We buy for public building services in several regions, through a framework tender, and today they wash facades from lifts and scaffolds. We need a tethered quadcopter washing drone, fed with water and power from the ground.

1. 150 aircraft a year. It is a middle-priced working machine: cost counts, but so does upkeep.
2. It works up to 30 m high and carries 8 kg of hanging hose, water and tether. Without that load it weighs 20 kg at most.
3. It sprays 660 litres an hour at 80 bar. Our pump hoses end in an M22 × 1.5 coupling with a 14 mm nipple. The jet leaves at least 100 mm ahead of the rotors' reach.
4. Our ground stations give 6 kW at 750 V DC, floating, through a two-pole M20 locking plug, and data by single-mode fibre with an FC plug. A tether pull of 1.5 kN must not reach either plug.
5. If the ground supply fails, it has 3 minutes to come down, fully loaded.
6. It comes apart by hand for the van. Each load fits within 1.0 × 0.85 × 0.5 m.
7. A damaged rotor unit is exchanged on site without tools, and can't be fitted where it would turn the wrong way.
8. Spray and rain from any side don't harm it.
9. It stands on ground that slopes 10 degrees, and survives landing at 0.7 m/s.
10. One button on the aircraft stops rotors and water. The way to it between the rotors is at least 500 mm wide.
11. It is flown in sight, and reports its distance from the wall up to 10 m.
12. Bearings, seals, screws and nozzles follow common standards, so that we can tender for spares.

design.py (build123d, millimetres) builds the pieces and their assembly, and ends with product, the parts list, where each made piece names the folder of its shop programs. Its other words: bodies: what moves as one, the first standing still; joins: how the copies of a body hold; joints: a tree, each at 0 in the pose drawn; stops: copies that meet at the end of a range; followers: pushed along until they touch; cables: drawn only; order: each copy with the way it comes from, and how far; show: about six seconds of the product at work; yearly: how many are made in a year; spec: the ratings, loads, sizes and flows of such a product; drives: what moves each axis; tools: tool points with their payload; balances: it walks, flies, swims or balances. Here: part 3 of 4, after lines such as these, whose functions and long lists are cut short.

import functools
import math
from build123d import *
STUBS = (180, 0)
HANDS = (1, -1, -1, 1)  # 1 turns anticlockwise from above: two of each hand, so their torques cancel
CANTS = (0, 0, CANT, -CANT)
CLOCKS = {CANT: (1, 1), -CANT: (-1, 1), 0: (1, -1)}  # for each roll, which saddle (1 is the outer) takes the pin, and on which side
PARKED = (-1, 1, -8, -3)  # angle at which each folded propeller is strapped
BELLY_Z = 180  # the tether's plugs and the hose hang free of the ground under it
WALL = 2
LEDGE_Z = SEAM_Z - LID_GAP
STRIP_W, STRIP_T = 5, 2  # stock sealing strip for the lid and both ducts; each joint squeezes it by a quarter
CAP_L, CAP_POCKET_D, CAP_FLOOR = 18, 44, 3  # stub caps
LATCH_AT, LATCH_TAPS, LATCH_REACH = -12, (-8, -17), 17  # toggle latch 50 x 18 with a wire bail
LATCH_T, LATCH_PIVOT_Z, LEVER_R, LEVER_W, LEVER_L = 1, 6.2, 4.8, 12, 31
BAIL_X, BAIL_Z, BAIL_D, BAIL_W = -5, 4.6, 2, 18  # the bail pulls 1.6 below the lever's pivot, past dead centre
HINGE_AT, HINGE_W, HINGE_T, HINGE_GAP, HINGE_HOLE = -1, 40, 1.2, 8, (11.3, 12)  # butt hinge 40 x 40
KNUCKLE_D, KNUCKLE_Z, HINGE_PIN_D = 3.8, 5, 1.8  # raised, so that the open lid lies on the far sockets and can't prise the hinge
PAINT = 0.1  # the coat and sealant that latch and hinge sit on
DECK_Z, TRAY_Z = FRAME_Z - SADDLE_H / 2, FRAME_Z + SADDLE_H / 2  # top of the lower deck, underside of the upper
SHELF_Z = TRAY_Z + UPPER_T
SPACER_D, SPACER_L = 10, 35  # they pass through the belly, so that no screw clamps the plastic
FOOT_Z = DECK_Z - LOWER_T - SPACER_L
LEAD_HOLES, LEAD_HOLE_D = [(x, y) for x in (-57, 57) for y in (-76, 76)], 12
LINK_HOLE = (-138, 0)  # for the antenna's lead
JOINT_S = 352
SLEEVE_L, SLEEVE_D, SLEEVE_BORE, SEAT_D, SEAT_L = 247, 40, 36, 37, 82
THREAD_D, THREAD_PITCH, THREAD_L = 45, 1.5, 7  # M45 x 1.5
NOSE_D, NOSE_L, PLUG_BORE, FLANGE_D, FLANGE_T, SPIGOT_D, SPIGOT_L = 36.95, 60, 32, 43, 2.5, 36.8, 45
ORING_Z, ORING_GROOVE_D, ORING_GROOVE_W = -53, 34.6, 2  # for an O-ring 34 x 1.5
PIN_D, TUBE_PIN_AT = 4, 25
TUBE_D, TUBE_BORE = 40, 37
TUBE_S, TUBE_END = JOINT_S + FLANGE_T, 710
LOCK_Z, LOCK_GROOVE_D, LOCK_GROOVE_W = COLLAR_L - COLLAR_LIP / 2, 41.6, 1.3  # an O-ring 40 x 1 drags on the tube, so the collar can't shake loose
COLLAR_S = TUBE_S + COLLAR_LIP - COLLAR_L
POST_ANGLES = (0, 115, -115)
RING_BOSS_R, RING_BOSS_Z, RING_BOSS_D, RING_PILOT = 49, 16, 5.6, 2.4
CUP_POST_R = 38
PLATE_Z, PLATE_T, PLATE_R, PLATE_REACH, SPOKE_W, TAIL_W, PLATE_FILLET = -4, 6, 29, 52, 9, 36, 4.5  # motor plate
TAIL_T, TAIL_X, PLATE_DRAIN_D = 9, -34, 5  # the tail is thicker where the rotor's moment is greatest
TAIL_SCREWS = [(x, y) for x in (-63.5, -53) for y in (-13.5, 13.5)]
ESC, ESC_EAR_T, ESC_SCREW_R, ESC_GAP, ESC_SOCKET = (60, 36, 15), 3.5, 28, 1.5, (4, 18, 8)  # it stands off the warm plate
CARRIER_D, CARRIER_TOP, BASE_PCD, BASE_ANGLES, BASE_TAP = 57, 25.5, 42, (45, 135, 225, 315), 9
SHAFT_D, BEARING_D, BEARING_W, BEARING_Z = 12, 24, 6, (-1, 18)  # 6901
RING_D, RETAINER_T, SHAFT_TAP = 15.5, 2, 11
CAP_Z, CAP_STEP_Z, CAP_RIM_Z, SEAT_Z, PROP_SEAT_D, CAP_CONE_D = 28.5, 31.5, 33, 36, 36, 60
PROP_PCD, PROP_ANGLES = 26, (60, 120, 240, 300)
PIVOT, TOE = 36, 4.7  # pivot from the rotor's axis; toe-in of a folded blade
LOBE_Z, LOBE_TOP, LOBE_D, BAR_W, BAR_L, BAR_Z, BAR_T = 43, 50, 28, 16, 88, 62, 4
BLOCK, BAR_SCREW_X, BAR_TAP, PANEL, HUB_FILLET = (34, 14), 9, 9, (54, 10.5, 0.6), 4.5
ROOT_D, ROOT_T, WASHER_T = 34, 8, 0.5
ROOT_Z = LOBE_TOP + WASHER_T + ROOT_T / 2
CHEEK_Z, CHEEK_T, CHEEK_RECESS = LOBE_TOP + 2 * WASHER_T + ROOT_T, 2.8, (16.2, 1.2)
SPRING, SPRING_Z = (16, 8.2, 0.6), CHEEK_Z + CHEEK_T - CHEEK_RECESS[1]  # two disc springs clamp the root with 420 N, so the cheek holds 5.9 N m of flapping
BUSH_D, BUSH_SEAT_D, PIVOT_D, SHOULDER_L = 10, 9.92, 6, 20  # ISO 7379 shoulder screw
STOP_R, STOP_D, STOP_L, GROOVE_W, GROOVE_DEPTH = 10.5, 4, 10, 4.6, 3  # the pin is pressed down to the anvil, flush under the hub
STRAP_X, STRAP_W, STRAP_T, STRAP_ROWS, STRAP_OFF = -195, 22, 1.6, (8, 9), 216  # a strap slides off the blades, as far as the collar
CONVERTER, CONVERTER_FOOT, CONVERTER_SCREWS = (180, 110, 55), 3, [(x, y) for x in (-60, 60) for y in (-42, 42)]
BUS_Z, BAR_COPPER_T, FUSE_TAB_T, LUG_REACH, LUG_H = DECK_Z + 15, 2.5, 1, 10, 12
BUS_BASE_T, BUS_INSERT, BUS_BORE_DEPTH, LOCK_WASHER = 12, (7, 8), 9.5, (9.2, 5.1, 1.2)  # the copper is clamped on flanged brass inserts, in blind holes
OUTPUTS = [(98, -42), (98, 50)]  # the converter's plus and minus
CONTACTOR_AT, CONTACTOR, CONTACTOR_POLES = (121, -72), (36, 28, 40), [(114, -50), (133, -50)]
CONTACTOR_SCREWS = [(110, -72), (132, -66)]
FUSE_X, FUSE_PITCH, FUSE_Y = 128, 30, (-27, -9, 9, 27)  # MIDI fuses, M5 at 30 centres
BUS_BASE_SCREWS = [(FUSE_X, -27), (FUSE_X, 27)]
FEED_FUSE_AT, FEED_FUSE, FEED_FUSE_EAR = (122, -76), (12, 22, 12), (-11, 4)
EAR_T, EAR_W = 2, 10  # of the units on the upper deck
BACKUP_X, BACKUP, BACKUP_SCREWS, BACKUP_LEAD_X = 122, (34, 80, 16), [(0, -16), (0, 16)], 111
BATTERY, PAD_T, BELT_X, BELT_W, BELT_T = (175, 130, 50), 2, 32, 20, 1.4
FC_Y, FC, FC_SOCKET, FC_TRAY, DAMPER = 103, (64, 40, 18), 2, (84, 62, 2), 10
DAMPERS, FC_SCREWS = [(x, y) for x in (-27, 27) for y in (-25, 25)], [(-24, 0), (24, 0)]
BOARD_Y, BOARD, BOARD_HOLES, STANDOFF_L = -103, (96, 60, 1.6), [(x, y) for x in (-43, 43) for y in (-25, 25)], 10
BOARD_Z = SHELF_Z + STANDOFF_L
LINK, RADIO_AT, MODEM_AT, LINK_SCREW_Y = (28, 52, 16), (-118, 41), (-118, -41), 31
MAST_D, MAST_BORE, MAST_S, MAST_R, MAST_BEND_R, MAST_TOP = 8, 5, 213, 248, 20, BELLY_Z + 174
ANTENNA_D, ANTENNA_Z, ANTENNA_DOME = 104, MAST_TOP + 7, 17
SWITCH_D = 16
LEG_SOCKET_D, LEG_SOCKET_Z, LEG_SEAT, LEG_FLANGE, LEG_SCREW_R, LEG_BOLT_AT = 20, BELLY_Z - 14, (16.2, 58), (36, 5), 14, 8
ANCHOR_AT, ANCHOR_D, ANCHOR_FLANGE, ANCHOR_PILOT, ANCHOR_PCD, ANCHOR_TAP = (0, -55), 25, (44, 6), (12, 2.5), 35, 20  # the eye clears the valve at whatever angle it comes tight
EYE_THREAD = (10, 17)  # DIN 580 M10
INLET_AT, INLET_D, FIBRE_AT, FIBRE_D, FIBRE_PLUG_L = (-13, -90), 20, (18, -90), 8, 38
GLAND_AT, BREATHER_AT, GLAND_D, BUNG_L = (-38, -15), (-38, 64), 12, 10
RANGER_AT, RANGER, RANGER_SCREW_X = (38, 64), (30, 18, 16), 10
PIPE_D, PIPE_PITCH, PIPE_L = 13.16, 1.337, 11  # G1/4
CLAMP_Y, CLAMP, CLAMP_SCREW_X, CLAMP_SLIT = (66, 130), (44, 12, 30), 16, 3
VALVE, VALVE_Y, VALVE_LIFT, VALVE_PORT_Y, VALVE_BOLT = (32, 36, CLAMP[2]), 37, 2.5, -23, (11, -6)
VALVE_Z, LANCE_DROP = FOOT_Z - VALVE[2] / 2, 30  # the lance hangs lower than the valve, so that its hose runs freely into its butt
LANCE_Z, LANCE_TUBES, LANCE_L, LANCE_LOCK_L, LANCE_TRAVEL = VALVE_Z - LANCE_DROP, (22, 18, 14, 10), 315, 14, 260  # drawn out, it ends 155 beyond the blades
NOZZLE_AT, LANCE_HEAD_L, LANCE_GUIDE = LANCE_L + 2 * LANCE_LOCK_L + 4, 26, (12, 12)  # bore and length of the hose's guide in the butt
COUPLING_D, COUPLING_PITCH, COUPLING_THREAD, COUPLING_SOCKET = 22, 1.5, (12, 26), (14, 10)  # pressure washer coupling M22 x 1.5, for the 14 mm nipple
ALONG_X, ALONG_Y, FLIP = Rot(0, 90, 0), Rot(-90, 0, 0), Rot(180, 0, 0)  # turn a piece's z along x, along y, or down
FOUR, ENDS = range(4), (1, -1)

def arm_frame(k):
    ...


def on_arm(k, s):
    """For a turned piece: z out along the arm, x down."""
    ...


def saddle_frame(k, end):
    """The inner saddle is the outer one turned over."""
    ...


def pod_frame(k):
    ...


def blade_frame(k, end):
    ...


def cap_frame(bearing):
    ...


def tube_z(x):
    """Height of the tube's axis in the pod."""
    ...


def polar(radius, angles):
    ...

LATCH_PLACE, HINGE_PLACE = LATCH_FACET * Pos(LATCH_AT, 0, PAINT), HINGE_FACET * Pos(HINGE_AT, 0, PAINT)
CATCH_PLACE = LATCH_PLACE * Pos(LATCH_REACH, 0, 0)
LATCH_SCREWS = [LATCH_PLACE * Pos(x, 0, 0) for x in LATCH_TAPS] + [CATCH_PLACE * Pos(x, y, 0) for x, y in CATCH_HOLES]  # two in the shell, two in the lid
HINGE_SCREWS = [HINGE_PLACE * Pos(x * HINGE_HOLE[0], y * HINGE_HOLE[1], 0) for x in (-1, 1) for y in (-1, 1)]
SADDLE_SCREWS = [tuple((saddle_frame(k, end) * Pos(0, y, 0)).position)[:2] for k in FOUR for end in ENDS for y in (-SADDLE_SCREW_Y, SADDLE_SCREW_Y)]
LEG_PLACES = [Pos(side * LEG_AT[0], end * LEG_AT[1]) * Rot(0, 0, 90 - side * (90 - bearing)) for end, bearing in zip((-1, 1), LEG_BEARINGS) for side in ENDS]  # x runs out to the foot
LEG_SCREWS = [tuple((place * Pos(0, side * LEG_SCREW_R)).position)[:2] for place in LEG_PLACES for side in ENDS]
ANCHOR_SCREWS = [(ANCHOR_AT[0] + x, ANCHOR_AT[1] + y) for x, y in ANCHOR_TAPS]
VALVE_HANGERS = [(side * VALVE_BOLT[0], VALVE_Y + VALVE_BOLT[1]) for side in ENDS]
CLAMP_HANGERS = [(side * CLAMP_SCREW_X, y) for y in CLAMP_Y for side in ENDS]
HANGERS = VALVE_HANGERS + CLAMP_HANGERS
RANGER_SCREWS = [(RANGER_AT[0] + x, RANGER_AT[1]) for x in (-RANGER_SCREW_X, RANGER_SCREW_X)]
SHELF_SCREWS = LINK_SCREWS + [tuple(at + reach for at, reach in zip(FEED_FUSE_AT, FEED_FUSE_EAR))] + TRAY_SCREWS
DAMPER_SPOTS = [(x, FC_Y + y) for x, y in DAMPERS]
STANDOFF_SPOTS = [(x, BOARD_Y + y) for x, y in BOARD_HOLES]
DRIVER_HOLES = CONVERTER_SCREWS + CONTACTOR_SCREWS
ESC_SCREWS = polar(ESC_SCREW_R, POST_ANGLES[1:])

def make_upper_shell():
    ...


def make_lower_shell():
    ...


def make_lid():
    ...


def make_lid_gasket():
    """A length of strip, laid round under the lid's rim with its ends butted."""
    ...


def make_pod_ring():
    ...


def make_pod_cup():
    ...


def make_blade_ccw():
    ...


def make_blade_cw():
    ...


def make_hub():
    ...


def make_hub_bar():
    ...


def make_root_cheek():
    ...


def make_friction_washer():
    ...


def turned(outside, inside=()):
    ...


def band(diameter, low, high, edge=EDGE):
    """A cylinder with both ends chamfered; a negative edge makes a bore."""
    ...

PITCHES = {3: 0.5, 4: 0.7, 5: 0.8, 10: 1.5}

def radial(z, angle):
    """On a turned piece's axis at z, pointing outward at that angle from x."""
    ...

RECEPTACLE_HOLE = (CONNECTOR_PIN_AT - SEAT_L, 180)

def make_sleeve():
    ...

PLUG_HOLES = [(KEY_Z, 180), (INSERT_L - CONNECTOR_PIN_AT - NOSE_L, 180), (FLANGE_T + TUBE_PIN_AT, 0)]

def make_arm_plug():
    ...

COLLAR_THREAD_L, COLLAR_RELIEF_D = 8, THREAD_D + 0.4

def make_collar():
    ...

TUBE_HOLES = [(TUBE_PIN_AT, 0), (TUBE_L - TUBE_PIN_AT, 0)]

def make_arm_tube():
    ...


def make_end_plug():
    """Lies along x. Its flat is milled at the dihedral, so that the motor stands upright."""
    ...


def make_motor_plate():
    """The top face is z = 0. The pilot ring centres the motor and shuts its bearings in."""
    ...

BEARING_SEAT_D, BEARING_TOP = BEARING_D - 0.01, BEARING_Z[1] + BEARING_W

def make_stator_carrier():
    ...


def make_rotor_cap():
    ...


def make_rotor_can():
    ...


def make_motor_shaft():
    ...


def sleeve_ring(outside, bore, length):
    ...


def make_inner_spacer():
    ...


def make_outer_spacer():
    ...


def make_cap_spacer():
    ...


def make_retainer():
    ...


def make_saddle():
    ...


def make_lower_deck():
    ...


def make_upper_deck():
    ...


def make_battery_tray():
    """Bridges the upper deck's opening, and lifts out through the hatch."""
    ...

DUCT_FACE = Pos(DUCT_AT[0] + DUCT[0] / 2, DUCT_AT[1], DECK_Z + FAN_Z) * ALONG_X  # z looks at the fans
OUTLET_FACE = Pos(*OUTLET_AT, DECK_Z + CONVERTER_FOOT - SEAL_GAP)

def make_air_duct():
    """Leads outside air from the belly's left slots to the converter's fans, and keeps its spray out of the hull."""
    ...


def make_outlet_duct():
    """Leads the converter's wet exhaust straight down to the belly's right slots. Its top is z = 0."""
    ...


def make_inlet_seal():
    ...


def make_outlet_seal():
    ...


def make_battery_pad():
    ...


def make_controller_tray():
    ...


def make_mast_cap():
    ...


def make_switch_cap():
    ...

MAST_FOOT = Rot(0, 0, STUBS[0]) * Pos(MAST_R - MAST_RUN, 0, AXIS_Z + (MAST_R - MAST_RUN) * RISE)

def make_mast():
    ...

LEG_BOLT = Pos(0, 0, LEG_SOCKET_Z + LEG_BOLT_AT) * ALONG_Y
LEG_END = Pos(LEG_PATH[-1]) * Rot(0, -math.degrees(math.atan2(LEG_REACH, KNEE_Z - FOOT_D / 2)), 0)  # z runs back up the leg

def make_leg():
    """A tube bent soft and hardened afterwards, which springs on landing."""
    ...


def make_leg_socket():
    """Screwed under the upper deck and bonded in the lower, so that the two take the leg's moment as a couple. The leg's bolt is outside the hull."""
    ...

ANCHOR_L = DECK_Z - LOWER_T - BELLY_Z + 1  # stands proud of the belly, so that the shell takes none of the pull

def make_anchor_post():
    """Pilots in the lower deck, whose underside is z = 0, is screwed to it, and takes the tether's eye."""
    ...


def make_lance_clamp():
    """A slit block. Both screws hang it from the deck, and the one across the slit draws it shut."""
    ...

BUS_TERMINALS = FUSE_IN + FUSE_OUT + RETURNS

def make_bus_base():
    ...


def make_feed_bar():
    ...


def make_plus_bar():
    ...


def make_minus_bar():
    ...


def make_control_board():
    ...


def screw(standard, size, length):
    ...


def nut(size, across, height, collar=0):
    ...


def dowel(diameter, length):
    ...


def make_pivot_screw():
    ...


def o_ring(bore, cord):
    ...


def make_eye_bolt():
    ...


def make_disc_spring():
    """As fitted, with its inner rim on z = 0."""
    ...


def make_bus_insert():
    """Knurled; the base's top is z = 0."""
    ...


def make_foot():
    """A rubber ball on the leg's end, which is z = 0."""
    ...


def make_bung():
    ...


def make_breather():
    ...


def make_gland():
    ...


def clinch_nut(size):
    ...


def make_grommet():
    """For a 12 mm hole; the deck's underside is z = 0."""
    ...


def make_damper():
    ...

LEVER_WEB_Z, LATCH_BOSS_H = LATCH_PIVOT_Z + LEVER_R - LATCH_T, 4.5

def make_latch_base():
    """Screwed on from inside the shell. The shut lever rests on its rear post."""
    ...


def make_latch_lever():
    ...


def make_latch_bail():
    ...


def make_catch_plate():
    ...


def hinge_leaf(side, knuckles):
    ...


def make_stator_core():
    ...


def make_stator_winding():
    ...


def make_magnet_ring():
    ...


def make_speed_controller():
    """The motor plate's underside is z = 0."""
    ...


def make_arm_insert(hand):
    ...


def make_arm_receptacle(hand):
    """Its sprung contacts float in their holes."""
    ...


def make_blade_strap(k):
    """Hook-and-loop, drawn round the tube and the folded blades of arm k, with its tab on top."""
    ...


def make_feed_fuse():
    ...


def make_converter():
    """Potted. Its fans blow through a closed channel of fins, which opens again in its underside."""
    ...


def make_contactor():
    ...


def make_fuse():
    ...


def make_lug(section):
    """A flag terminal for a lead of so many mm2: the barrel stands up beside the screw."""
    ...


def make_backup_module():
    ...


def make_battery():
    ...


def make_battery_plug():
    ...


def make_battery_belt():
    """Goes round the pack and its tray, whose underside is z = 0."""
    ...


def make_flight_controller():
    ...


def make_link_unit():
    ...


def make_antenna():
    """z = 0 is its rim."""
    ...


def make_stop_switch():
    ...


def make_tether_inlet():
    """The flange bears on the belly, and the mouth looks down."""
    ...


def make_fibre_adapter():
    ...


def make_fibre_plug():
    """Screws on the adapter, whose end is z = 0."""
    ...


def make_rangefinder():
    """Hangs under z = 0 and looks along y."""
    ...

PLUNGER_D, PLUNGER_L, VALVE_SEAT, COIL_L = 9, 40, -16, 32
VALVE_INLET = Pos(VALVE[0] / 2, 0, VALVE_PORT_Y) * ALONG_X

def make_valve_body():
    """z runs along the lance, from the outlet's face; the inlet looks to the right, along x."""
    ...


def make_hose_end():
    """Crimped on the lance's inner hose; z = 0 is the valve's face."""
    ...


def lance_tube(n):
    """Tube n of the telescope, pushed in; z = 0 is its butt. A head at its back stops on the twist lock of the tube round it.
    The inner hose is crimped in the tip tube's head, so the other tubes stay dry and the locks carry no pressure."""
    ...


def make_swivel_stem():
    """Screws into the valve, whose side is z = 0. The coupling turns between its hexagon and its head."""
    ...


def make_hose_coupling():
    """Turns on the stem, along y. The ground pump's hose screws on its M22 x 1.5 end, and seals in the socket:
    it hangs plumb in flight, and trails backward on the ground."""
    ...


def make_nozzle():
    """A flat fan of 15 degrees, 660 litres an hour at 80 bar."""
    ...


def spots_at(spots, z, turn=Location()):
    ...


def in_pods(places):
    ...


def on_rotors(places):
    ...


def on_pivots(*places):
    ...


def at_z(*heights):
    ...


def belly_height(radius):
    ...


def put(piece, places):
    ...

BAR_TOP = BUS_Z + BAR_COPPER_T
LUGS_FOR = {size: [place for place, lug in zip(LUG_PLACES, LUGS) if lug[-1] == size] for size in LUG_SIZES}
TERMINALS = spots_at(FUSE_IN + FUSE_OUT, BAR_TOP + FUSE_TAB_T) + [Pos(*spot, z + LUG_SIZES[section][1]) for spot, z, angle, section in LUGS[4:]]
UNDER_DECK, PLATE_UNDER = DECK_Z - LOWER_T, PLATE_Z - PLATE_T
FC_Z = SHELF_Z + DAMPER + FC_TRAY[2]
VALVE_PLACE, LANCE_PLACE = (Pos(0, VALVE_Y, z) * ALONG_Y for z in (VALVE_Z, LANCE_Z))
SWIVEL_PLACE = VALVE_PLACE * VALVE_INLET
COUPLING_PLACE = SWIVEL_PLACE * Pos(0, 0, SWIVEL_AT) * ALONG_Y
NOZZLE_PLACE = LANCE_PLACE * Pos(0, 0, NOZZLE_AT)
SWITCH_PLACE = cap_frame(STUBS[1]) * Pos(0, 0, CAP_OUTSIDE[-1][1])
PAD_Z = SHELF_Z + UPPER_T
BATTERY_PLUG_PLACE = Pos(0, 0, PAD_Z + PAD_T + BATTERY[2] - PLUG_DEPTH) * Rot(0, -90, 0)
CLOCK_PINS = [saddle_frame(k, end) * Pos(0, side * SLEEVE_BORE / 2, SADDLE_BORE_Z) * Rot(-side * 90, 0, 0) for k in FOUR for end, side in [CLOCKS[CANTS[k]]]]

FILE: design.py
CONNECTOR_PINS = [on_arm(k, JOINT_S) * radial(*hole) * Pos(0, 0, reach - 6) for k in FOUR for hole, reach in ((RECEPTACLE_HOLE, SLEEVE_D / 2), (PLUG_HOLES[1], NOSE_D / 2 - 0.2))]
BUNG_PLACES = [Pos(x, y, belly_height(math.hypot(x, y)) - 3.5) for x, y in DRIVER_HOLES]
CCW, CW = ([k for k in FOUR if HANDS[k] == hand] for hand in ENDS)
NEAR, FAR = (0, 1), (2, 3)

if __name__ == "__main__":
    tube, pod_ring = make_arm_tube(), make_pod_ring()
    assembly = Compound(children=[
        Location() * make_lower_shell(),  # Lower shell-1
        Location() * make_upper_shell(),  # Upper shell-1
        Location() * make_lid(),  # Lid-1
        Pos(0, 0, LEDGE_Z) * make_lid_gasket(),  # Lid gasket-1
        HINGE_PLACE * hinge_leaf(-1, (-1, 1)),  # Hinge shell leaf-1
        HINGE_PLACE * hinge_leaf(1, (0,)),  # Hinge lid leaf-1
        LATCH_PLACE * make_latch_base(),  # Latch base-1
        LATCH_PLACE * make_latch_lever(),  # Latch lever-1
        LATCH_PLACE * make_latch_bail(),  # Latch bail-1
        *put(screw("ISO7380", 3, 6), [place * Pos(0, 0, -PAINT - WALL) * FLIP for place in LATCH_SCREWS[:2]]),  # Latch screw
        CATCH_PLACE * make_catch_plate(),  # Catch plate-1
        *put(screw("ISO7045", 3, 8), [place * Pos(0, 0, LATCH_T) for place in LATCH_SCREWS[2:]]),  # Catch screw
        *put(screw("ISO7380", 3, 8), [place * Pos(0, 0, HINGE_T) for place in HINGE_SCREWS]),  # Hinge screw
        *put(nut(3, 5.5, 2.4, 1.6), [place * Pos(0, 0, -PAINT - WALL) * FLIP for place in LATCH_SCREWS[2:] + HINGE_SCREWS]),  # Cover nut
        cap_frame(STUBS[0]) * make_mast_cap(),  # Mast cap-1
        cap_frame(STUBS[1]) * make_switch_cap(),  # Switch cap-1
        MAST_FOOT * make_mast(),  # Mast-1
        Pos(-MAST_R, 0, ANTENNA_Z) * make_antenna(),  # Antenna-1
        SWITCH_PLACE * make_stop_switch(),  # Stop switch-1
        SWITCH_PLACE * Pos(0, 0, -CAP_FLOOR) * FLIP * nut(SWITCH_D, 19, 3),  # Switch nut-1
        Pos(0, 0, UNDER_DECK) * make_lower_deck(),  # Lower deck-1
        Pos(0, 0, TRAY_Z) * make_upper_deck(),  # Upper deck-1
        *put(make_grommet(), spots_at(LEAD_HOLES + [LINK_HOLE], TRAY_Z)),  # Deck grommet
        *put(clinch_nut(4), spots_at(SHELF_SCREWS, TRAY_Z, FLIP)),  # Clinch nut
        *put(clinch_nut(5), spots_at(HANGERS, DECK_Z)),  # Hanger nut
        *put(screw("ISO7380", 4, 6), spots_at(SHELF_SCREWS, SHELF_Z + EAR_T)),  # Shelf screw
        Location() * make_air_duct(),  # Air duct-1
        DUCT_FACE * make_inlet_seal(),  # Inlet seal-1
        OUTLET_FACE * make_outlet_duct(),  # Outlet duct-1
        OUTLET_FACE * make_outlet_seal(),  # Outlet seal-1
        *put(make_bung(), BUNG_PLACES),  # Bung
        *put(make_saddle(), [saddle_frame(k, end) for k in FOUR for end in ENDS]),  # Saddle
        *put(screw("ISO7380", 4, 12), spots_at(SADDLE_SCREWS, UNDER_DECK, FLIP) + spots_at(SADDLE_SCREWS, SHELF_Z)),  # Saddle screw
        *put(make_sleeve(), [on_arm(k, JOINT_S) for k in FOUR]),  # Sleeve
        *put(dowel(PIN_D, 8), CLOCK_PINS),  # Sleeve pin
        *put(make_arm_receptacle(1), [on_arm(k, JOINT_S - SEAT_L) for k in CCW]),  # Arm receptacle CCW
        *put(make_arm_receptacle(-1), [on_arm(k, JOINT_S - SEAT_L) for k in CW]),  # Arm receptacle CW
        *put(dowel(PIN_D, 6), CONNECTOR_PINS),  # Connector pin
        Pos(0, 0, DECK_Z) * make_converter(),  # Converter-1
        Pos(0, 0, DECK_Z) * make_contactor(),  # Contactor-1
        Pos(0, 0, DECK_Z) * make_bus_base(),  # Bus base-1
        *put(make_bus_insert(), spots_at(BUS_TERMINALS, DECK_Z + BUS_BASE_T)),  # Bus insert
        *put(screw("ISO7380", 4, 12), spots_at(DRIVER_HOLES + BUS_BASE_SCREWS, UNDER_DECK, FLIP) + spots_at(ANCHOR_SCREWS, DECK_Z)),  # Deck screw
        Pos(0, 0, BUS_Z) * make_feed_bar(),  # Feed bar-1
        Pos(0, 0, BUS_Z) * make_plus_bar(),  # Plus bar-1
        Pos(0, 0, BUS_Z) * make_minus_bar(),  # Minus bar-1
        *put(make_fuse(), spots_at([(FUSE_X, y) for y in FUSE_Y], BAR_TOP)),  # Fuse
        *put(make_lug(6), LUGS_FOR[6]),  # Cable lug
        *put(make_lug(25), LUGS_FOR[25]),  # Battery lug
        *put(make_lug(1), LUGS_FOR[1]),  # Board lug
        *put(sleeve_ring(*LOCK_WASHER), TERMINALS),  # Terminal washer
        *put(screw("ISO7380", 5, 16), [place * Pos(0, 0, LOCK_WASHER[2]) for place in TERMINALS]),  # Terminal screw
        Pos(*FEED_FUSE_AT, SHELF_Z) * make_feed_fuse(),  # Feed fuse-1
        Pos(0, 0, SHELF_Z) * make_battery_tray(),  # Battery tray-1
        Pos(0, 0, PAD_Z) * make_battery_pad(),  # Battery pad-1
        Pos(0, 0, PAD_Z + PAD_T) * make_battery(),  # Battery-1
        BATTERY_PLUG_PLACE * make_battery_plug(),  # Battery plug-1
        Pos(BACKUP_X, 0, PAD_Z) * Rot(0, 0, 180) * make_backup_module(),  # Backup module-1
        *put(make_battery_belt(), spots_at([(-BELT_X, 0), (BELT_X, 0)], SHELF_Z)),  # Battery belt

        *put(make_damper(), spots_at(DAMPER_SPOTS, SHELF_Z)),  # Damper
        Pos(0, FC_Y, SHELF_Z + DAMPER) * make_controller_tray(),  # Controller tray-1
        Pos(0, FC_Y, FC_Z) * make_flight_controller(),  # Flight controller-1
        *put(nut(3, 5.5, STANDOFF_L), spots_at(STANDOFF_SPOTS, SHELF_Z)),  # Standoff
        Pos(0, BOARD_Y, BOARD_Z) * make_control_board(),  # Control board-1
        Pos(*RADIO_AT, SHELF_Z) * make_link_unit(),  # Radio-1
        Pos(*MODEM_AT, SHELF_Z) * make_link_unit(),  # Fibre converter-1
        *put(screw("ISO7380", 3, 6), [
            *spots_at(DAMPER_SPOTS + STANDOFF_SPOTS, TRAY_Z, FLIP), *spots_at([(x, FC_Y + y) for x, y in FC_SCREWS], SHELF_Z + DAMPER, FLIP),
            *spots_at(DAMPER_SPOTS, FC_Z), *spots_at(STANDOFF_SPOTS, BOARD_Z + BOARD[2]), *spots_at(RANGER_SCREWS, BELLY_Z + WALL),
            *spots_at([(BACKUP_X + x, y) for x, y in BACKUP_SCREWS], SHELF_Z, FLIP)]),  # Avionics screw
        *put(sleeve_ring(SPACER_D, 5.3, SPACER_L), spots_at(VALVE_HANGERS, FOOT_Z)),  # Belly spacer
        *put(sleeve_ring(SPACER_D, 5.3, SPACER_L + LANCE_DROP), spots_at(CLAMP_HANGERS, FOOT_Z - LANCE_DROP)),  # Clamp spacer
        *put(make_leg_socket(), [place * Pos(0, 0, LEG_SOCKET_Z) for place in LEG_PLACES]),  # Leg socket
        *put(screw("ISO7380", 4, 8), spots_at(LEG_SCREWS, SHELF_Z)),  # Socket screw
        *put(make_leg(), LEG_PLACES),  # Leg
        *put(make_foot(), [place * LEG_END for place in LEG_PLACES]),  # Foot
        *put(screw("ISO4762", 5, 30), [place * LEG_BOLT * Pos(0, 0, LEG_SOCKET_D / 2) for place in LEG_PLACES]),  # Leg bolt
        *put(nut(5, 8, 4.7, 1.5), [place * LEG_BOLT * FLIP * Pos(0, 0, LEG_SOCKET_D / 2) for place in LEG_PLACES]),  # Leg nut
        Pos(*ANCHOR_AT, UNDER_DECK) * make_anchor_post(),  # Anchor post-1
        Pos(*ANCHOR_AT, UNDER_DECK - ANCHOR_L) * FLIP * make_eye_bolt(),  # Tether eye-1
        Pos(*INLET_AT, BELLY_Z) * make_tether_inlet(),  # Tether inlet-1
        Pos(*INLET_AT, BELLY_Z + WALL) * nut(INLET_D, 24, 4),  # Inlet nut-1
        Pos(*FIBRE_AT, BELLY_Z) * make_fibre_adapter(),  # Fibre adapter-1
        Pos(*FIBRE_AT, BELLY_Z + WALL) * nut(FIBRE_D, 11, 2.5),  # Adapter nut-1
        Pos(*FIBRE_AT, BELLY_Z + 8) * make_fibre_plug(),  # Fibre plug-1
        Pos(*GLAND_AT, BELLY_Z) * FLIP * make_gland(),  # Valve gland-1
        Pos(*BREATHER_AT, BELLY_Z) * FLIP * make_breather(),  # Breather-1
        *put(nut(GLAND_D, 15, 4), spots_at([GLAND_AT, BREATHER_AT], BELLY_Z + WALL)),  # Gland nut
        Pos(*RANGER_AT, BELLY_Z) * make_rangefinder(),  # Rangefinder-1
        *put(make_lance_clamp(), spots_at([(0, y) for y in CLAMP_Y], LANCE_Z)),  # Lance clamp
        *put(screw("ISO4762", 5, 100), spots_at(CLAMP_HANGERS, LANCE_Z - CLAMP[2] / 2, FLIP)),  # Clamp screw
        LANCE_PLACE * lance_tube(0),  # Lance-1
        LANCE_PLACE * lance_tube(1),  # Lance second tube-1
        LANCE_PLACE * lance_tube(2),  # Lance third tube-1
        LANCE_PLACE * lance_tube(3),  # Lance tip tube-1
        VALVE_PLACE * make_valve_body(),  # Valve body-1
        VALVE_PLACE * Pos(0, 0, VALVE_SEAT - PLUNGER_L) * dowel(PLUNGER_D, PLUNGER_L),  # Valve plunger-1
        *put(screw("ISO4762", 5, 70), spots_at(VALVE_HANGERS, FOOT_Z - VALVE[2], FLIP)),  # Valve screw
        VALVE_PLACE * make_hose_end(),  # Hose end-1
        SWIVEL_PLACE * make_swivel_stem(),  # Swivel stem-1
        COUPLING_PLACE * make_hose_coupling(),  # Hose coupling-1
        NOZZLE_PLACE * make_nozzle(),  # Nozzle-1
        *put(make_collar(), [on_arm(k, COLLAR_S) for k in FOUR]),  # Collar
        *put(o_ring(TUBE_D, 1), [on_arm(k, COLLAR_S + LOCK_Z) for k in FOUR]),  # Collar ring
        *put(make_arm_plug(), [on_arm(k, JOINT_S) for k in FOUR]),  # Arm plug
        *put(o_ring(34, 1.5), [on_arm(k, JOINT_S + ORING_Z) for k in FOUR]),  # Arm seal
        *put(make_arm_insert(1), [on_arm(k, JOINT_S - NOSE_L) for k in CCW]),  # Arm insert CCW
        *put(make_arm_insert(-1), [on_arm(k, JOINT_S - NOSE_L) for k in CW]),  # Arm insert CW
        *put(dowel(PIN_D, 6), [on_arm(k, JOINT_S) * radial(*PLUG_HOLES[0]) * Pos(0, 0, FLANGE_D / 2 - 6.4) for k in FOUR]),  # Key pin
        *put(dowel(PIN_D, 6), [on_arm(k, TUBE_S) * radial(*hole) * Pos(0, 0, TUBE_D / 2 - 6.1) for k in FOUR for hole in TUBE_HOLES]),  # Tube pin
        *put(tube, [on_arm(k, TUBE_S) for k in NEAR]),  # Blue arm tube
        *put(tube, [on_arm(k, TUBE_S) for k in FAR]),  # White arm tube
        *put(make_end_plug(), [arm_frame(k) * Pos(TUBE_END, 0, 0) for k in FOUR]),  # End plug
        *put(make_motor_plate(), in_pods(at_z(PLATE_Z))),  # Motor plate
        *put(screw("ISO7380", 4, 16), in_pods(spots_at(TAIL_SCREWS, PLATE_Z - TAIL_T, FLIP))),  # Plate screw
        *put(screw("ISO10642", 4, 12), in_pods(spots_at(polar(BASE_PCD / 2, BASE_ANGLES), PLATE_UNDER + 0.1, FLIP))),  # Motor screw
        *put(make_speed_controller(), in_pods(at_z(PLATE_UNDER))),  # Speed controller
        *put(screw("ISO7380", 3, 10), in_pods(spots_at(ESC_SCREWS, PLATE_UNDER - ESC_GAP - ESC_EAR_T, FLIP))),  # Controller screw
        *put(screw("ISO7380", 3, 8), in_pods(spots_at(polar(CUP_POST_R, POST_ANGLES), PLATE_UNDER - WALL, FLIP))),  # Pod screw
        *put(pod_ring, [pod_frame(k) for k in NEAR]),  # Blue pod ring
        *put(pod_ring, [pod_frame(k) for k in FAR]),  # White pod ring
        *put(sleeve_ring(6, 3.2, RING_BOSS_Z - PLATE_Z), in_pods(spots_at(polar(RING_BOSS_R, POST_ANGLES), PLATE_Z))),  # Ring spacer
        *put(screw("TAPPING", 2.9, 38), in_pods(spots_at(polar(RING_BOSS_R, POST_ANGLES), PLATE_UNDER, FLIP))),  # Ring screw
        *put(make_pod_cup(), in_pods(at_z(0))),  # Pod cup
        *put(make_stator_carrier(), in_pods(at_z(0))),  # Stator carrier
        *put(make_stator_core(), in_pods(at_z(0))),  # Stator core
        *put(make_stator_winding(), in_pods(at_z(0))),  # Stator winding
        *put(sleeve_ring(BEARING_D, 16.2, BEARING_W), in_pods(at_z(*BEARING_Z))),  # Bearing outer ring
        *put(sleeve_ring(15.8, SHAFT_D, BEARING_W), in_pods(at_z(*BEARING_Z))),  # Bearing inner ring
        *put(make_outer_spacer(), in_pods(at_z(BEARING_Z[0] + BEARING_W))),  # Outer spacer
        *put(make_inner_spacer(), in_pods(at_z(BEARING_Z[0] + BEARING_W))),  # Inner spacer
        *put(make_cap_spacer(), in_pods(at_z(BEARING_TOP))),  # Cap spacer
        *put(make_motor_shaft(), on_rotors(at_z(0))),  # Motor shaft
        *put(make_retainer(), on_rotors(at_z(BEARING_Z[0] - RETAINER_T))),  # Retainer
        *put(screw("ISO7380", 5, 12), on_rotors([Pos(0, 0, BEARING_Z[0] - RETAINER_T) * FLIP])),  # Retainer screw
        *put(make_rotor_cap(), on_rotors(at_z(0))),  # Rotor cap
        *put(make_rotor_can(), on_rotors(at_z(0))),  # Rotor can
        *put(make_magnet_ring(), on_rotors(at_z(0))),  # Magnet ring
        *put(make_hub(), on_rotors(at_z(0))),  # Hub
        *put(screw("ISO4762", 3, 14), on_rotors(spots_at(polar(PROP_PCD / 2, PROP_ANGLES), LOBE_Z))),  # Hub screw
        *put(make_hub_bar(), on_rotors(at_z(BAR_Z))),  # Hub bar
        *put(screw("ISO7380", 3, 10), on_rotors(spots_at([(-BAR_SCREW_X, 0), (BAR_SCREW_X, 0)], BAR_Z + BAR_T - PANEL[2]))),  # Bar screw
        *put(dowel(STOP_D, STOP_L), on_pivots(Pos(-STOP_R, 0, LOBE_Z))),  # Stop pin
        *put(make_friction_washer(), on_pivots(*at_z(LOBE_TOP, CHEEK_Z - WASHER_T))),  # Friction washer
        *put(make_root_cheek(), on_pivots(*at_z(CHEEK_Z))),  # Root cheek
        *put(make_disc_spring(), on_pivots(Pos(0, 0, SPRING_Z), Pos(0, 0, BAR_Z) * FLIP)),  # Disc spring
        *put(make_pivot_screw(), on_pivots(*at_z(BAR_Z + BAR_T - SHOULDER_L))),  # Pivot screw
        *put(nut(5, 8, 4.7, 1.5), on_pivots(Pos(0, 0, LOBE_Z) * FLIP)),  # Pivot nut
        *put(turned(band(BUSH_D, 0, ROOT_T, 0.3), band(PIVOT_D + 0.03, 0, ROOT_T, -0.3)), on_pivots(*at_z(ROOT_Z - ROOT_T / 2))),  # Blade bush
        *put(make_blade_ccw(), [blade_frame(k, end) for k in CCW for end in ENDS]),  # Blade CCW
        *put(make_blade_cw(), [blade_frame(k, end) for k in CW for end in ENDS]),  # Blade CW
        pod_frame(0) * Pos(STRAP_X, 0, 0) * make_blade_strap(0),  # Near left strap-1
        pod_frame(1) * Pos(STRAP_X, 0, 0) * make_blade_strap(1),  # Near right strap-1
        pod_frame(2) * Pos(STRAP_X, 0, 0) * make_blade_strap(2),  # Far right strap-1
        pod_frame(3) * Pos(STRAP_X, 0, 0) * make_blade_strap(3),  # Far left strap-1
    ])


# ================================================================ product
def point(place, *offset):
    return [round(v, 3) for v in (place * Pos(*offset or (0, 0, 0))).position]


def way(place, *direction):
    return [round(v, 6) for v in (place * Pos(*direction)).position - place.position]


def run(name, first, last=None):
    return [f"{name}-{n}" for n in range(first, (last or first) + 1)]


def of(k, name, each=1):
    """The copies of a piece that belong to arm, pivot or other place number k."""
    return run(name, k * each + 1, k * each + each)


def painted(k, name):
    return f"{'Blue' if k in NEAR else 'White'} {name}-{k % 2 + 1}"


def handed(k, name, n=0, each=1):
    return f"{name} CCW-{each * CCW.index(k) + n + 1}" if k in CCW else f"{name} CW-{each * CW.index(k) + n + 1}"


def blade_copy(k, n):
    return handed(k, "Blade", n, 2)


def made(folder, material, finish, **more):
    return {"folder": folder, "material": material, "finish": finish, **more}


def bought(name, material, finish, grams, **more):
    return {"bought": name, "material": material, "finish": finish, "grams": grams, **more}


def standard(name, finish="stainless steel"):
    return {"bought": name, "finish": finish}


def thread(male, size, pitch, start, end):
    return {"male": male, "d": size, "pitch": pitch, "from": list(start), "to": list(end)}


def taps(spots, size, low, high):
    return [thread(False, size, PITCHES[size], (x, y, low), (x, y, high)) for x, y in spots]


def on_axis(male, size, pitch, low, high):
    return [thread(male, size, pitch, (0, 0, low), (0, 0, high))]


AL, BLACK, BARE, WHITE, BLUE = "aluminium 6061-T6", "black anodised", "aluminium", "#eef2f0 paint", "#14249c paint"
MOTOR_KIT = "frameless outrunner kit 8118, 36 slots, 42 poles, 100 KV, 50 V, 4 N m, 6 N m peak"
ARM_PLUG = "coded arm connector, 2 floating contacts 80 A and 3 signal contacts, 60 V"
TELESCOPE = "telescopic pressure lance, four carbon tubes with a twist-lock brake each and an inner hose DN5 x 1300, 0.36 to 1.14 m, G1/4, 100 bar"
LANCE = ["Lance", "Lance second tube", "Lance third tube", "Lance tip tube"]
LATCH, HINGE = "toggle latch 50 x 18, wire bail, base tapped M3, stainless, 300 N", "butt hinge 40 x 40 x 1.2 with a raised knuckle, stainless, plain holes"
WATER_VALVE = "pilot-operated solenoid valve 2/2 for water, G1/4, 100 bar, 48 V 10 W, IP65, closed at rest"
SWIVEL = "high-pressure live swivel, 90 degrees, G1/4 to pressure washer coupling M22 x 1.5, EPDM seals, 200 bar"
STRAPS = ["Near left strap", "Near right strap", "Far right strap", "Far left strap"]
SEALING = f"closed-cell rubber strip {STRIP_W} x {STRIP_T}, self-adhesive, ASTM D1056"
TERMINAL_Z = BUS_Z - DECK_Z

PIECES = {
    "Lower shell": made("lower_shell", "ABS", WHITE),
    "Upper shell": made("upper_shell", "ABS", WHITE),
    "Lid": made("lid", "ABS", WHITE),
    "Lid gasket": bought(SEALING + ", 1050 long", "foam", "dark grey foam", 1.6),
    "Hinge shell leaf": bought(HINGE, "stainless steel 304", "stainless steel", 10),
    "Hinge lid leaf": bought(HINGE, "stainless steel 304", "stainless steel", 8),
    "Latch base": bought(LATCH, "stainless steel 304", "stainless steel", 5.5, threads=taps([(x, 0) for x in LATCH_TAPS], 3, 0, LATCH_BOSS_H)),
    "Latch lever": bought(LATCH, "stainless steel 304", "stainless steel", 4.9),
    "Latch bail": bought(LATCH, "stainless steel 304", "stainless steel", 1.8),
    "Latch screw": standard("ISO7380 M3x6"),
    "Catch plate": bought("catch plate 18 wide for a toggle latch, stainless", "stainless steel 304", "stainless steel", 2),
    "Catch screw": standard("ISO7045 M3x8"),
    "Hinge screw": standard("ISO7380 M3x8"),
    "Cover nut": standard("ISO10511 M3"),
    "Mast cap": made("mast_cap", "ABS", WHITE),
    "Switch cap": made("switch_cap", "ABS", WHITE),
    "Mast": made("mast", AL, WHITE),
    "Antenna": bought("GNSS receiver, compass and vented barometer in a domed antenna, 104 across, 5 V 0.5 W", "ASA", "#77787a paint", 110),
    "Stop switch": bought("panel push button 16 mm, latching, raised, 60 V DC 3 A, IP67", "aluminium", BLACK, 12, threads=on_axis(True, SWITCH_D, 1, -20, 0)),
    "Switch nut": bought("panel nut M16 x 1", "brass", "nickel", 3, threads=on_axis(False, SWITCH_D, 1, 0, 3)),
    "Lower deck": made("lower_deck", "aluminium 7075-T6", BLACK),
    "Upper deck": made("upper_deck", "aluminium 7075-T6", BLACK),
    "Deck grommet": bought("rubber grommet for a 12 mm hole, 12 x 8, 2 mm panel", "rubber", "black rubber", 0.95, flexible=True),
    "Clinch nut": standard("CLINCH M4"),
    "Hanger nut": standard("CLINCH M5"),
    "Shelf screw": standard("ISO7380 M4x6"),
    "Air duct": made("air_duct", "PA12", "light grey plastic"),
    "Inlet seal": bought(SEALING + ", 240 long in four lengths", "foam", "dark grey foam", 0.4),
    "Outlet duct": made("outlet_duct", "PA12", "light grey plastic"),
    "Outlet seal": bought(SEALING + ", 200 long in four lengths", "foam", "dark grey foam", 0.3),
    "Bung": bought("rubber bung for a 9 mm hole, 10 long", "rubber EPDM", "black rubber", 0.8),
    "Saddle": made("saddle", AL, BARE),
    "Saddle screw": standard("ISO7380 M4x12"),
    "Sleeve": made("sleeve", AL, BLACK, threads=on_axis(True, THREAD_D, THREAD_PITCH, -THREAD_L, 0)),
    "Sleeve pin": standard("ISO2338 4x8"),
    "Arm receptacle CCW": bought(ARM_PLUG + ", socket half, coding A", "PA6-GF30", "#d9a520 plastic", 22),
    "Arm receptacle CW": bought(ARM_PLUG + ", socket half, coding B", "PA6-GF30", "#d9a520 plastic", 22),
    "Connector pin": standard("ISO2338 4x6"),
    "Converter": bought("tether converter 750 V to 50 V DC, 6 kW, 120 A, isolated to 3 kV, potted, IP65, with input fuse, two IP68 fans in a closed fin channel and thermal cut-out, 180 x 110 x 55", "aluminium", "grey anodised", 1300,
                        threads=taps(CONVERTER_SCREWS, 4, 0, 11) + taps(OUTPUTS, 5, TERMINAL_Z, CONVERTER_FOOT)),
    "Contactor": bought("DC contactor 250 A, 60 V, coil 48 V 3 W", "PBT-GF30", "black plastic", 130, threads=taps(CONTACTOR_SCREWS, 4, 0, 11) + taps(CONTACTOR_POLES, 5, TERMINAL_Z, TERMINAL_Z - 14.5)),
    "Bus base": made("bus_base", "phenolic laminate", "#7a4a25 plastic"),
    "Bus insert": bought("knurled press-in insert M5 with flange, 7 x 11, brass", "brass", "brass", 3, threads=taps([(0, 0)], 5, BUS_Z - DECK_Z - BUS_BASE_T, -BUS_INSERT[1])),
    "Deck screw": standard("ISO7380 M4x12"),
    "Feed bar": made("feed_bar", "copper", "copper"),
    "Plus bar": made("plus_bar", "copper", "copper"),
    "Minus bar": made("minus_bar", "copper", "copper"),
    "Fuse": bought("MIDI fuse 60 A, 58 V, M5", "copper", "#e0b020 plastic", 5),
    "Cable lug": bought("flag crimp terminal M5 for 6 mm2", "copper, tinned", "tin", 3.5),
    "Battery lug": bought("flag crimp terminal M5 for 25 mm2", "copper, tinned", "tin", 7),
    "Board lug": bought("flag crimp terminal M5 for 1 mm2", "copper, tinned", "tin", 1),
    "Terminal washer": bought("spring washer DIN 127 B M5, stainless", "stainless spring steel 301", "stainless steel", 0.4),
    "Terminal screw": standard("ISO7380 M5x16"),
    "Feed fuse": bought("panel fuse holder with a 5 A, 80 V blade fuse", "PA6", "black plastic", 6),
    "Battery tray": made("battery_tray", "aluminium 7075-T6", BLACK),
    "Battery pad": made("battery_pad", "foam", "dark grey foam"),
    "Battery": bought("lithium battery pack 12S 44.4 V 10 Ah 25 C in a hard case, with socket, 200 A fuse, protection board and thermistor", "lithium cells in ABS", "#2b3a55 plastic", 2500),
    "Battery plug": bought("angled battery plug, 2 poles 250 A and 2 pins for the thermistor, keyed, anti-spark", "PA6", "#d9a520 plastic", 26),
    "Backup module": bought("backup battery module 12S: ideal diode 250 A, charger 5 A that obeys the pack's thermistor, current shunt and data port, potted", "aluminium", BLACK, 90, threads=taps(BACKUP_SCREWS, 3, 0, 6)),
    "Battery belt": bought("hook-and-loop strap 20 x 450", "fabric", "black fabric", 9, flexible=True),
    "Damper": bought("rubber buffer mount 10 x 10 M3, two tapped holes", "rubber", "black rubber", 2, threads=taps([(0, 0)], 3, 0, 4.6) + taps([(0, 0)], 3, DAMPER, DAMPER - 4.6)),
    "Controller tray": made("controller_tray", "aluminium 7075-T6", BLACK),
    "Flight controller": bought("flight controller with inertial sensors and barometer, 5 V 3 W", "aluminium", "#d8641c paint", 70, threads=taps(FC_SCREWS, 3, 0, 6)),
    "Standoff": bought("brass pillar M3 x 10, hexagonal, tapped through", "brass", "brass", 1.8, threads=taps([(0, 0)], 3, 0, 5) + taps([(0, 0)], 3, 10, 5)),
    "Control board": made("control_board", "FR4", "green"),
    "Radio": bought("telemetry radio with built-in aerial, 12 V 3 W", "aluminium", "grey anodised", 35),
    "Fibre converter": bought("single-mode fibre converter, 12 V 2 W", "aluminium", BLACK, 35),
    "Avionics screw": standard("ISO7380 M3x6"),
    "Belly spacer": bought("aluminium round spacer M5 x 35, plain, outside 10", "aluminium", BARE, 5.3),
    "Clamp spacer": bought("aluminium round spacer M5 x 65, plain, outside 10", "aluminium", BARE, 9.9),
    "Leg socket": made("leg_socket", AL, BLACK),
    "Socket screw": standard("ISO7380 M4x8"),
    "Leg": made("leg", "aluminium 7075-T6", WHITE),
    "Foot": bought("rubber ball foot 28 for a 16 mm tube", "rubber EPDM", "black rubber", 11),
    "Leg bolt": standard("ISO4762 M5x30"),
    "Leg nut": standard("ISO7040 M5"),
    "Anchor post": made("anchor_post", AL, BARE),
    "Tether eye": bought("eye bolt DIN580 M10, 230 kg, stainless A2", "stainless steel 304", "stainless steel", 93, threads=on_axis(True, EYE_THREAD[0], PITCHES[EYE_THREAD[0]], -EYE_THREAD[1], 0)),
    "Tether inlet": bought("circular locking power inlet M20, 2 poles, 1000 V 15 A, IP67, all-insulated", "PA6-GF30", "black plastic", 14, threads=on_axis(True, INLET_D, 1, 0, 8)),
    "Inlet nut": bought("panel nut M20 x 1", "brass", "nickel", 6, threads=on_axis(False, INLET_D, 1, 0, 4)),
    "Fibre adapter": bought("FC fibre bulkhead adapter, sealed", "brass", "nickel", 6, threads=on_axis(True, FIBRE_D, 0.75, 0, 8)),
    "Adapter nut": bought("panel nut M8 x 0.75", "brass", "nickel", 1, threads=on_axis(False, FIBRE_D, 0.75, 0, 2.5)),
    "Fibre plug": bought("FC fibre plug with boot", "brass", "nickel", 5, threads=on_axis(False, FIBRE_D, 0.75, -3, 0)),
    "Valve gland": bought("low cable gland M12 x 1.5 for a 3 mm lead, nylon, IP68", "PA6", "black plastic", 3, threads=on_axis(True, GLAND_D, 1.5, 0, -7)),
    "Breather": bought("membrane vent M12 x 1.5, nylon, IP68", "PA6", "black plastic", 2, threads=on_axis(True, GLAND_D, 1.5, 0, -7)),
    "Gland nut": bought("gland locknut M12 x 1.5, nylon", "PA6", "black plastic", 1, threads=on_axis(False, GLAND_D, 1.5, 0, 4)),
    "Rangefinder": bought("laser rangefinder 12 m, 5 V 0.6 W, IP65", "PC", "black plastic", 11, threads=taps([(-RANGER_SCREW_X, 0), (RANGER_SCREW_X, 0)], 3, 0, -6)),
    "Lance clamp": made("lance_clamp", AL, BLACK),
    "Clamp screw": standard("ISO4762 M5x100"),
    "Lance": bought(TELESCOPE, "carbon fibre", "black plastic", 66),
    "Lance second tube": bought(TELESCOPE, "carbon fibre", "black plastic", 40),
    "Lance third tube": bought(TELESCOPE, "carbon fibre", "black plastic", 31),
    "Lance tip tube": bought(TELESCOPE, "carbon fibre", "black plastic", 28, threads=on_axis(True, PIPE_D, PIPE_PITCH, NOZZLE_AT, NOZZLE_AT + PIPE_L)),
    "Valve body": bought(WATER_VALVE, "brass", "brass", 230, threads=[
        *on_axis(False, PIPE_D, PIPE_PITCH, 0, -PIPE_L - 1), thread(False, PIPE_D, PIPE_PITCH, point(VALVE_INLET), point(VALVE_INLET, 0, 0, -8))]),
    "Valve plunger": bought(WATER_VALVE, "stainless steel 430", "stainless steel", 19),
    "Valve screw": standard("ISO4762 M5x70"),
    "Hose end": bought("crimped hose end, G1/4 male, for a DN5 pressure hose, stainless, 200 bar", "stainless steel 316", "stainless steel", 45, threads=on_axis(True, PIPE_D, PIPE_PITCH, -PIPE_L, 0)),
    "Swivel stem": bought(SWIVEL, "stainless steel 316", "stainless steel", 46, threads=on_axis(True, PIPE_D, PIPE_PITCH, -7, 0)),
    "Hose coupling": bought(SWIVEL, "brass", "brass", 85, threads=on_axis(True, COUPLING_D, COUPLING_PITCH, *COUPLING_THREAD)),
    "Nozzle": bought("flat fan nozzle, 15 degrees, 1.4 mm, G1/4", "stainless steel 316", "stainless steel", 24, threads=on_axis(False, PIPE_D, PIPE_PITCH, 0, PIPE_L + 1)),
    "Collar": made("collar", AL, BLACK, threads=on_axis(False, THREAD_D, THREAD_PITCH, 0, COLLAR_THREAD_L)),
    "Collar ring": {"bought": "ORING 40x1", "material": "rubber NBR"},
    "Arm plug": made("arm_plug", AL, BLACK),
    "Arm seal": {"bought": "ORING 34x1.5", "material": "rubber NBR"},
    "Arm insert CCW": bought(ARM_PLUG + ", pin half, coding A", "PA6-GF30", "#d9a520 plastic", 18),
    "Arm insert CW": bought(ARM_PLUG + ", pin half, coding B", "PA6-GF30", "#d9a520 plastic", 18),
    "Key pin": standard("ISO2338 4x6"),
    "Tube pin": standard("ISO2338 4x6"),
    "Blue arm tube": made("arm_tube", AL, BLUE),
    "White arm tube": made("arm_tube", AL, WHITE),
    "End plug": made("end_plug", AL, BARE),
    "Motor plate": made("motor_plate", AL, BARE),
    "Plate screw": standard("ISO7380 M4x16"),
    "Motor screw": standard("ISO10642 M4x12"),
    "Speed controller": bought("brushless speed controller 80 A, 14S, sensorless, potted", "aluminium", BLACK, 70),
    "Controller screw": standard("ISO7380 M3x10"),
    "Pod screw": standard("ISO7380 M3x8"),
    "Blue pod ring": made("pod_ring", "ASA", "#14207a plastic"),
    "White pod ring": made("pod_ring", "ASA", "#eef2f0 plastic"),
    "Ring spacer": bought("aluminium round spacer M3 x 20, plain, outside 6", "aluminium", BARE, 1.1),
    "Ring screw": standard("TAPPING 2.9x38"),
    "Pod cup": made("pod_cup", "ASA", "#eeece2 plastic"),
    "Stator carrier": made("stator_carrier", AL, BLACK),
    "Stator core": bought(MOTOR_KIT, "electrical steel", "blackened steel", 205),
    "Stator winding": bought(MOTOR_KIT, "copper", "#c8963c paint", 110),
    "Magnet ring": bought(MOTOR_KIT, "neodymium", "nickel", 64),
    "Bearing outer ring": standard("BEARING 6901"),
    "Bearing inner ring": standard("BEARING 6901"),
    "Outer spacer": made("outer_spacer", AL, BARE),
    "Inner spacer": made("inner_spacer", AL, BARE),
    "Cap spacer": made("cap_spacer", AL, BARE),
    "Motor shaft": made("motor_shaft", "stainless steel 303", "stainless steel"),
    "Retainer": made("retainer", "stainless steel 303", "stainless steel"),
    "Retainer screw": standard("ISO7380 M5x12"),
    "Rotor cap": made("rotor_cap", AL, BLACK),
    "Rotor can": made("rotor_can", "mild steel S235", "black paint"),
    "Hub": made("hub", AL, BLACK),
    "Hub screw": standard("ISO4762 M3x14"),
    "Hub bar": made("hub_bar", AL, BLACK),
    "Bar screw": standard("ISO7380 M3x10", "blackened steel"),
    "Stop pin": bought("hardened dowel pin 4 m6 x 10, stainless, ISO 8734", "stainless steel 420, hardened", "stainless steel", 1),
    "Friction washer": made("friction_washer", "PTFE", "black plastic"),
    "Root cheek": made("root_cheek", AL, BLACK),
    "Disc spring": bought("disc spring DIN 2093 B 16 x 8.2 x 0.6, free height 1.05, 420 N at 0.7, stainless", "stainless spring steel 301", "stainless steel", 0.7),
    "Pivot screw": bought("shoulder screw 6 x 20, M5, ISO 7379, stainless A2-70", "stainless steel 304", "stainless steel", 8.2, threads=on_axis(True, 5, 0.8, -2.4, -9.5)),
    "Pivot nut": standard("ISO7040 M5"),
    "Blade bush": bought("sintered bronze bush 6 x 10 x 8", "sintered bronze", "bronze", 2.7),
    "Blade CCW": made("blade_ccw", "PA6-GF30", "#7d8185 plastic"),
    "Blade CW": made("blade_cw", "PA6-GF30", "#7d8185 plastic"),
    **{name: bought("hook-and-loop keeper strap 22 x 450", "fabric", "black fabric", 9, flexible=True) for name in STRAPS},
}

# ---------------------------------------------------------------- what moves, and what is joined
ON_ROTOR = [("Magnet ring", 1), ("Rotor cap", 1), ("Rotor can", 1), ("Motor shaft", 1), ("Bearing inner ring", 2), ("Inner spacer", 1), ("Cap spacer", 1), ("Retainer", 1), ("Retainer screw", 1),
            ("Hub", 1), ("Hub screw", 4), ("Hub bar", 1), ("Bar screw", 2), ("Stop pin", 2), ("Friction washer", 4), ("Root cheek", 2), ("Disc spring", 4), ("Pivot screw", 2), ("Pivot nut", 2)]
BODIES = {
    "airframe": ["Lower deck-1"],
    "lid": ["Lid-1", "Hinge lid leaf-1", "Catch plate-1", *run("Catch screw", 1, 2), *run("Hinge screw", 3, 4), *run("Cover nut", 1, 2), *run("Cover nut", 5, 6)],
    "latch lever": ["Latch lever-1"],
    "latch bail": ["Latch bail-1"],
    "valve plunger": ["Valve plunger-1"],
    "hose coupling": ["Hose coupling-1"],
    "lance 1": [f"{LANCE[1]}-1"],
    "lance 2": [f"{LANCE[2]}-1"],
    "lance 3": [f"{LANCE[3]}-1", "Nozzle-1"],
}
JOINS = [
    ["Upper shell-1", "Lower shell-1", "glue"], ["Lid gasket-1", "Upper shell-1", "glue"], ["Mast-1", "Mast cap-1", "glue"], ["Antenna-1", "Mast-1", "glue"],
    *[[cap, shell, "glue"] for cap in ("Mast cap-1", "Switch cap-1") for shell in ("Lower shell-1", "Upper shell-1")],
    ["Inlet seal-1", "Air duct-1", "glue"], ["Outlet seal-1", "Outlet duct-1", "glue"], ["Battery pad-1", "Battery tray-1", "glue"],
    *[[copy, "Lower shell-1", "glue"] for copy in ["Air duct-1", "Outlet duct-1", "Anchor post-1", *run("Belly spacer", 1, 2), *run("Clamp spacer", 1, 4), *run("Leg socket", 1, 4)]],  # watertight
    *[[socket, "Lower deck-1", "glue"] for socket in run("Leg socket", 1, 4)],
    *[[bung, "Lower shell-1", "press"] for bung in run("Bung", 1, len(DRIVER_HOLES))],
    *[[clinch, "Lower deck-1", "press"] for clinch in run("Hanger nut", 1, len(HANGERS))],
    *[[insert, "Bus base-1", "press"] for insert in run("Bus insert", 1, len(BUS_TERMINALS))],
    *[[*of(k, "Foot"), *of(k, "Leg"), "glue"] for k in FOUR],
    ["Battery plug-1", "Battery-1", "press"],  # held by its sprung contacts, and pulled out by hand
    *[[belt, held, "tie"] for belt in run("Battery belt", 1, 2) for held in ("Battery-1", "Battery tray-1")],
    *[[clinch, "Upper deck-1", "press"] for clinch in run("Clinch nut", 1, len(SHELF_SCREWS))],
    *[[clamp, "Lance-1", "clamp"] for clamp in run("Lance clamp", 1, 2)],
]
LID_OPEN, LATCH_OPEN, BAIL_OPEN, COLLAR_TURNS, SPREAD, SWIVEL_SWING = 184, 95, 150, 5, 90 + TOE, 123
JOINTS = [
    {"name": "latch", "type": "hinge", "on": "airframe", "moves": "latch lever", "at": point(LATCH_PLACE, 0, 0, LATCH_PIVOT_Z), "axis": way(LATCH_PLACE, 0, 1, 0), "range": [0, LATCH_OPEN],
     "holds_by": ["Latch bail-1", "Catch plate-1"]},
    {"name": "bail", "type": "hinge", "on": "latch lever", "moves": "latch bail", "at": point(LATCH_PLACE, BAIL_X, 0, BAIL_Z), "axis": way(LATCH_PLACE, 0, -1, 0), "range": [0, BAIL_OPEN]},
    {"name": "lid", "type": "hinge", "on": "airframe", "moves": "lid", "at": point(HINGE_PLACE, 0, 0, KNUCKLE_Z), "axis": way(HINGE_PLACE, 0, -1, 0), "range": [0, LID_OPEN],
     "after": {"latch": LATCH_OPEN, "bail": BAIL_OPEN}, "holds_by": "hand"},
    {"name": "water valve", "type": "slide", "on": "airframe", "moves": "valve plunger", "at": point(VALVE_PLACE, 0, 0, VALVE_SEAT), "axis": [0, -1, 0], "range": [0, VALVE_LIFT]},
    # It follows the ground pump's hose; without one, it swings as far as the belly
    {"name": "swivel", "type": "hinge", "on": "airframe", "moves": "hose coupling", "at": point(COUPLING_PLACE), "axis": [1, 0, 0], "range": [-SWIVEL_SWING, SWIVEL_SWING], "holds_by": "load"},
]

STOPS = [{"joint": "water valve", "at": at, "between": ["Valve plunger-1", "Valve body-1"]} for at in (0, VALVE_LIFT)]
DRIVES = [{"joint": "water valve", "by": ["Valve body-1", "Valve plunger-1"], "rated": 20, "peak": 30, "speed": 100}]
for n in (1, 2, 3):
    tubes = [f"{LANCE[n]}-1", f"{LANCE[n - 1]}-1"]
    JOINTS.append({"name": f"lance {n}", "type": "slide", "on": f"lance {n - 1}" if n > 1 else "airframe", "moves": f"lance {n}", "at": point(LANCE_PLACE, 0, 0, LANCE_L), "axis": [0, 1, 0],
                   "range": [0, LANCE_TRAVEL], "holds_by": tubes})
    STOPS += [{"joint": f"lance {n}", "at": at, "between": tubes} for at in (0, LANCE_TRAVEL)]
for k in FOUR:
    rotor, collar, strap = f"rotor {k + 1}", f"collar {k + 1}", f"strap {k + 1}"
    BODIES[rotor] = [copy for name, each in ON_ROTOR for copy in of(k, name, each)]
    BODIES[collar], BODIES[strap] = of(k, "Collar") + of(k, "Collar ring"), [f"{STRAPS[k]}-1"]
    JOINTS += [
        {"name": strap, "type": "slide", "on": "airframe", "moves": strap, "at": point(pod_frame(k), STRAP_X, 0, tube_z(STRAP_X)), "axis": way(arm_frame(k), -1, 0, 0), "range": [0, STRAP_OFF]},
        {"name": rotor, "type": "hinge", "on": "airframe", "moves": rotor, "at": point(pod_frame(k), 0, 0, SEAT_Z), "axis": way(pod_frame(k), 0, 0, HANDS[k]), "after": {strap: STRAP_OFF}},
        {"name": collar, "type": "screw", "on": "airframe", "moves": collar, "at": point(on_arm(k, JOINT_S)), "axis": way(arm_frame(k), 1, 0, 0), "pitch": THREAD_PITCH, "range": [0, 360 * COLLAR_TURNS], "comes_out": True},
    ]
    DRIVES.append({"joint": rotor, "by": of(k, "Stator core") + of(k, "Magnet ring"), "rated": 4, "peak": 6, "speed": 22800, "brake": False})
    STOPS += [{"joint": strap, "at": at, "between": [*BODIES[strap], other]} for at, other in ((0, blade_copy(k, PARKED[k] < 0)), (STRAP_OFF, *of(k, "Collar")))]
    for n, end in enumerate(ENDS):
        fold, pivot = f"blade {k + 1}{'ab'[n]}", 2 * k + n
        BODIES[fold] = [blade_copy(k, n), *of(pivot, "Blade bush")]
        JOINTS.append({"name": fold, "type": "hinge", "on": rotor, "moves": fold, "at": point(blade_frame(k, end)), "axis": way(pod_frame(k), 0, 0, -end), "range": [0, 2 * SPREAD],
                       "after": {strap: STRAP_OFF}, "holds_by": [of(pivot, "Friction washer", 2)[1], blade_copy(k, n)]})
        STOPS += [{"joint": fold, "at": at, "between": [blade_copy(k, n), *of(pivot, "Stop pin")]} for at in (0, 2 * SPREAD)]
        JOINS += [[blade_copy(k, n), *of(pivot, "Blade bush"), "press"], [*of(pivot, "Stop pin"), *of(k, "Hub"), "press"]]
    for first, second, how in [
        ("Key pin", "Arm plug", "press"), ("Stator core", "Stator carrier", "glue"),
        ("Magnet ring", "Rotor can", "glue"), ("Rotor can", "Rotor cap", "glue"), ("Motor shaft", "Rotor cap", "press"),
    ]:
        JOINS.append([*of(k, first), *of(k, second), how])
    JOINS += [[*of(k, "Sleeve"), other, "glue"] for other in [*of(k, "Saddle", 2), "Lower shell-1", "Upper shell-1"]]
    JOINS += [[*of(k, "Sleeve pin"), of(k, "Saddle", 2)[CLOCKS[CANTS[k]][0] < 0], "press"]]
    for half, seat, pin in zip(("Arm receptacle", "Arm insert"), ("Sleeve", "Arm plug"), of(k, "Connector pin", 2)):
        JOINS += [[handed(k, half), *of(k, seat), "glue"], [pin, *of(k, seat), "press"]]
    for plug, pin in zip(("Arm plug", "End plug"), of(k, "Tube pin", 2)):
        JOINS += [[*of(k, plug), painted(k, "arm tube"), "glue"], [pin, *of(k, plug), "press"]]
    JOINS += [[ring, *of(k, "Stator carrier"), "press"] for ring in of(k, "Bearing outer ring", 2)]

# ---------------------------------------------------------------- order of assembly
# Screws in tapped metal take medium threadlocker, pipe threads take sealant, and screws through the shell and lid are bedded in sealant.
# The pivot nuts take only 1.5 N m more than they run down with, since each screw's shoulder bears on a narrow ring of the hub.
# The lance's clamps go over its hose first, and the valve is turned on to the hose's end before it is hung.
# The shell's halves are bonded for good. Through the hatch come battery, tray, board, avionics, fuses, contactor and converter;
# the last two are unscrewed through the belly's bungs, and the outermost terminals take a ball-ended key. With the board out, a socket wrench
# reaches the inlets' nuts through both decks, and a driver the rangefinder's screws. Legs, valve and lance come off from outside.
UP, DOWN = [0, 0, 1], [0, 0, -1]


def step(copies, side=None, travel=40):
    return {"put": [copies] if isinstance(copies, str) else copies, **({"from": side, "travel": travel} if side else {})}


def group(name, steps, side, travel):
    return [{"group": name, "steps": steps}, step(f"@{name}", side, travel)]


def root_steps(k):
    inward, outward = way(arm_frame(k), -1, 0, 0), way(arm_frame(k), 1, 0, 0)
    return group(f"arm root {k + 1}", [
        step(of(k, "Sleeve")), *[step(saddle, inward, 70) for saddle in of(k, "Saddle", 2)],
        step(of(k, "Sleeve pin"), way(CLOCK_PINS[k], 0, 0, 1), 15), step(of(k, "Connector pin", 2)[0], way(arm_frame(k), 0, 0, 1), 15), step(handed(k, "Arm receptacle"), outward, 100),
    ], UP, 80)
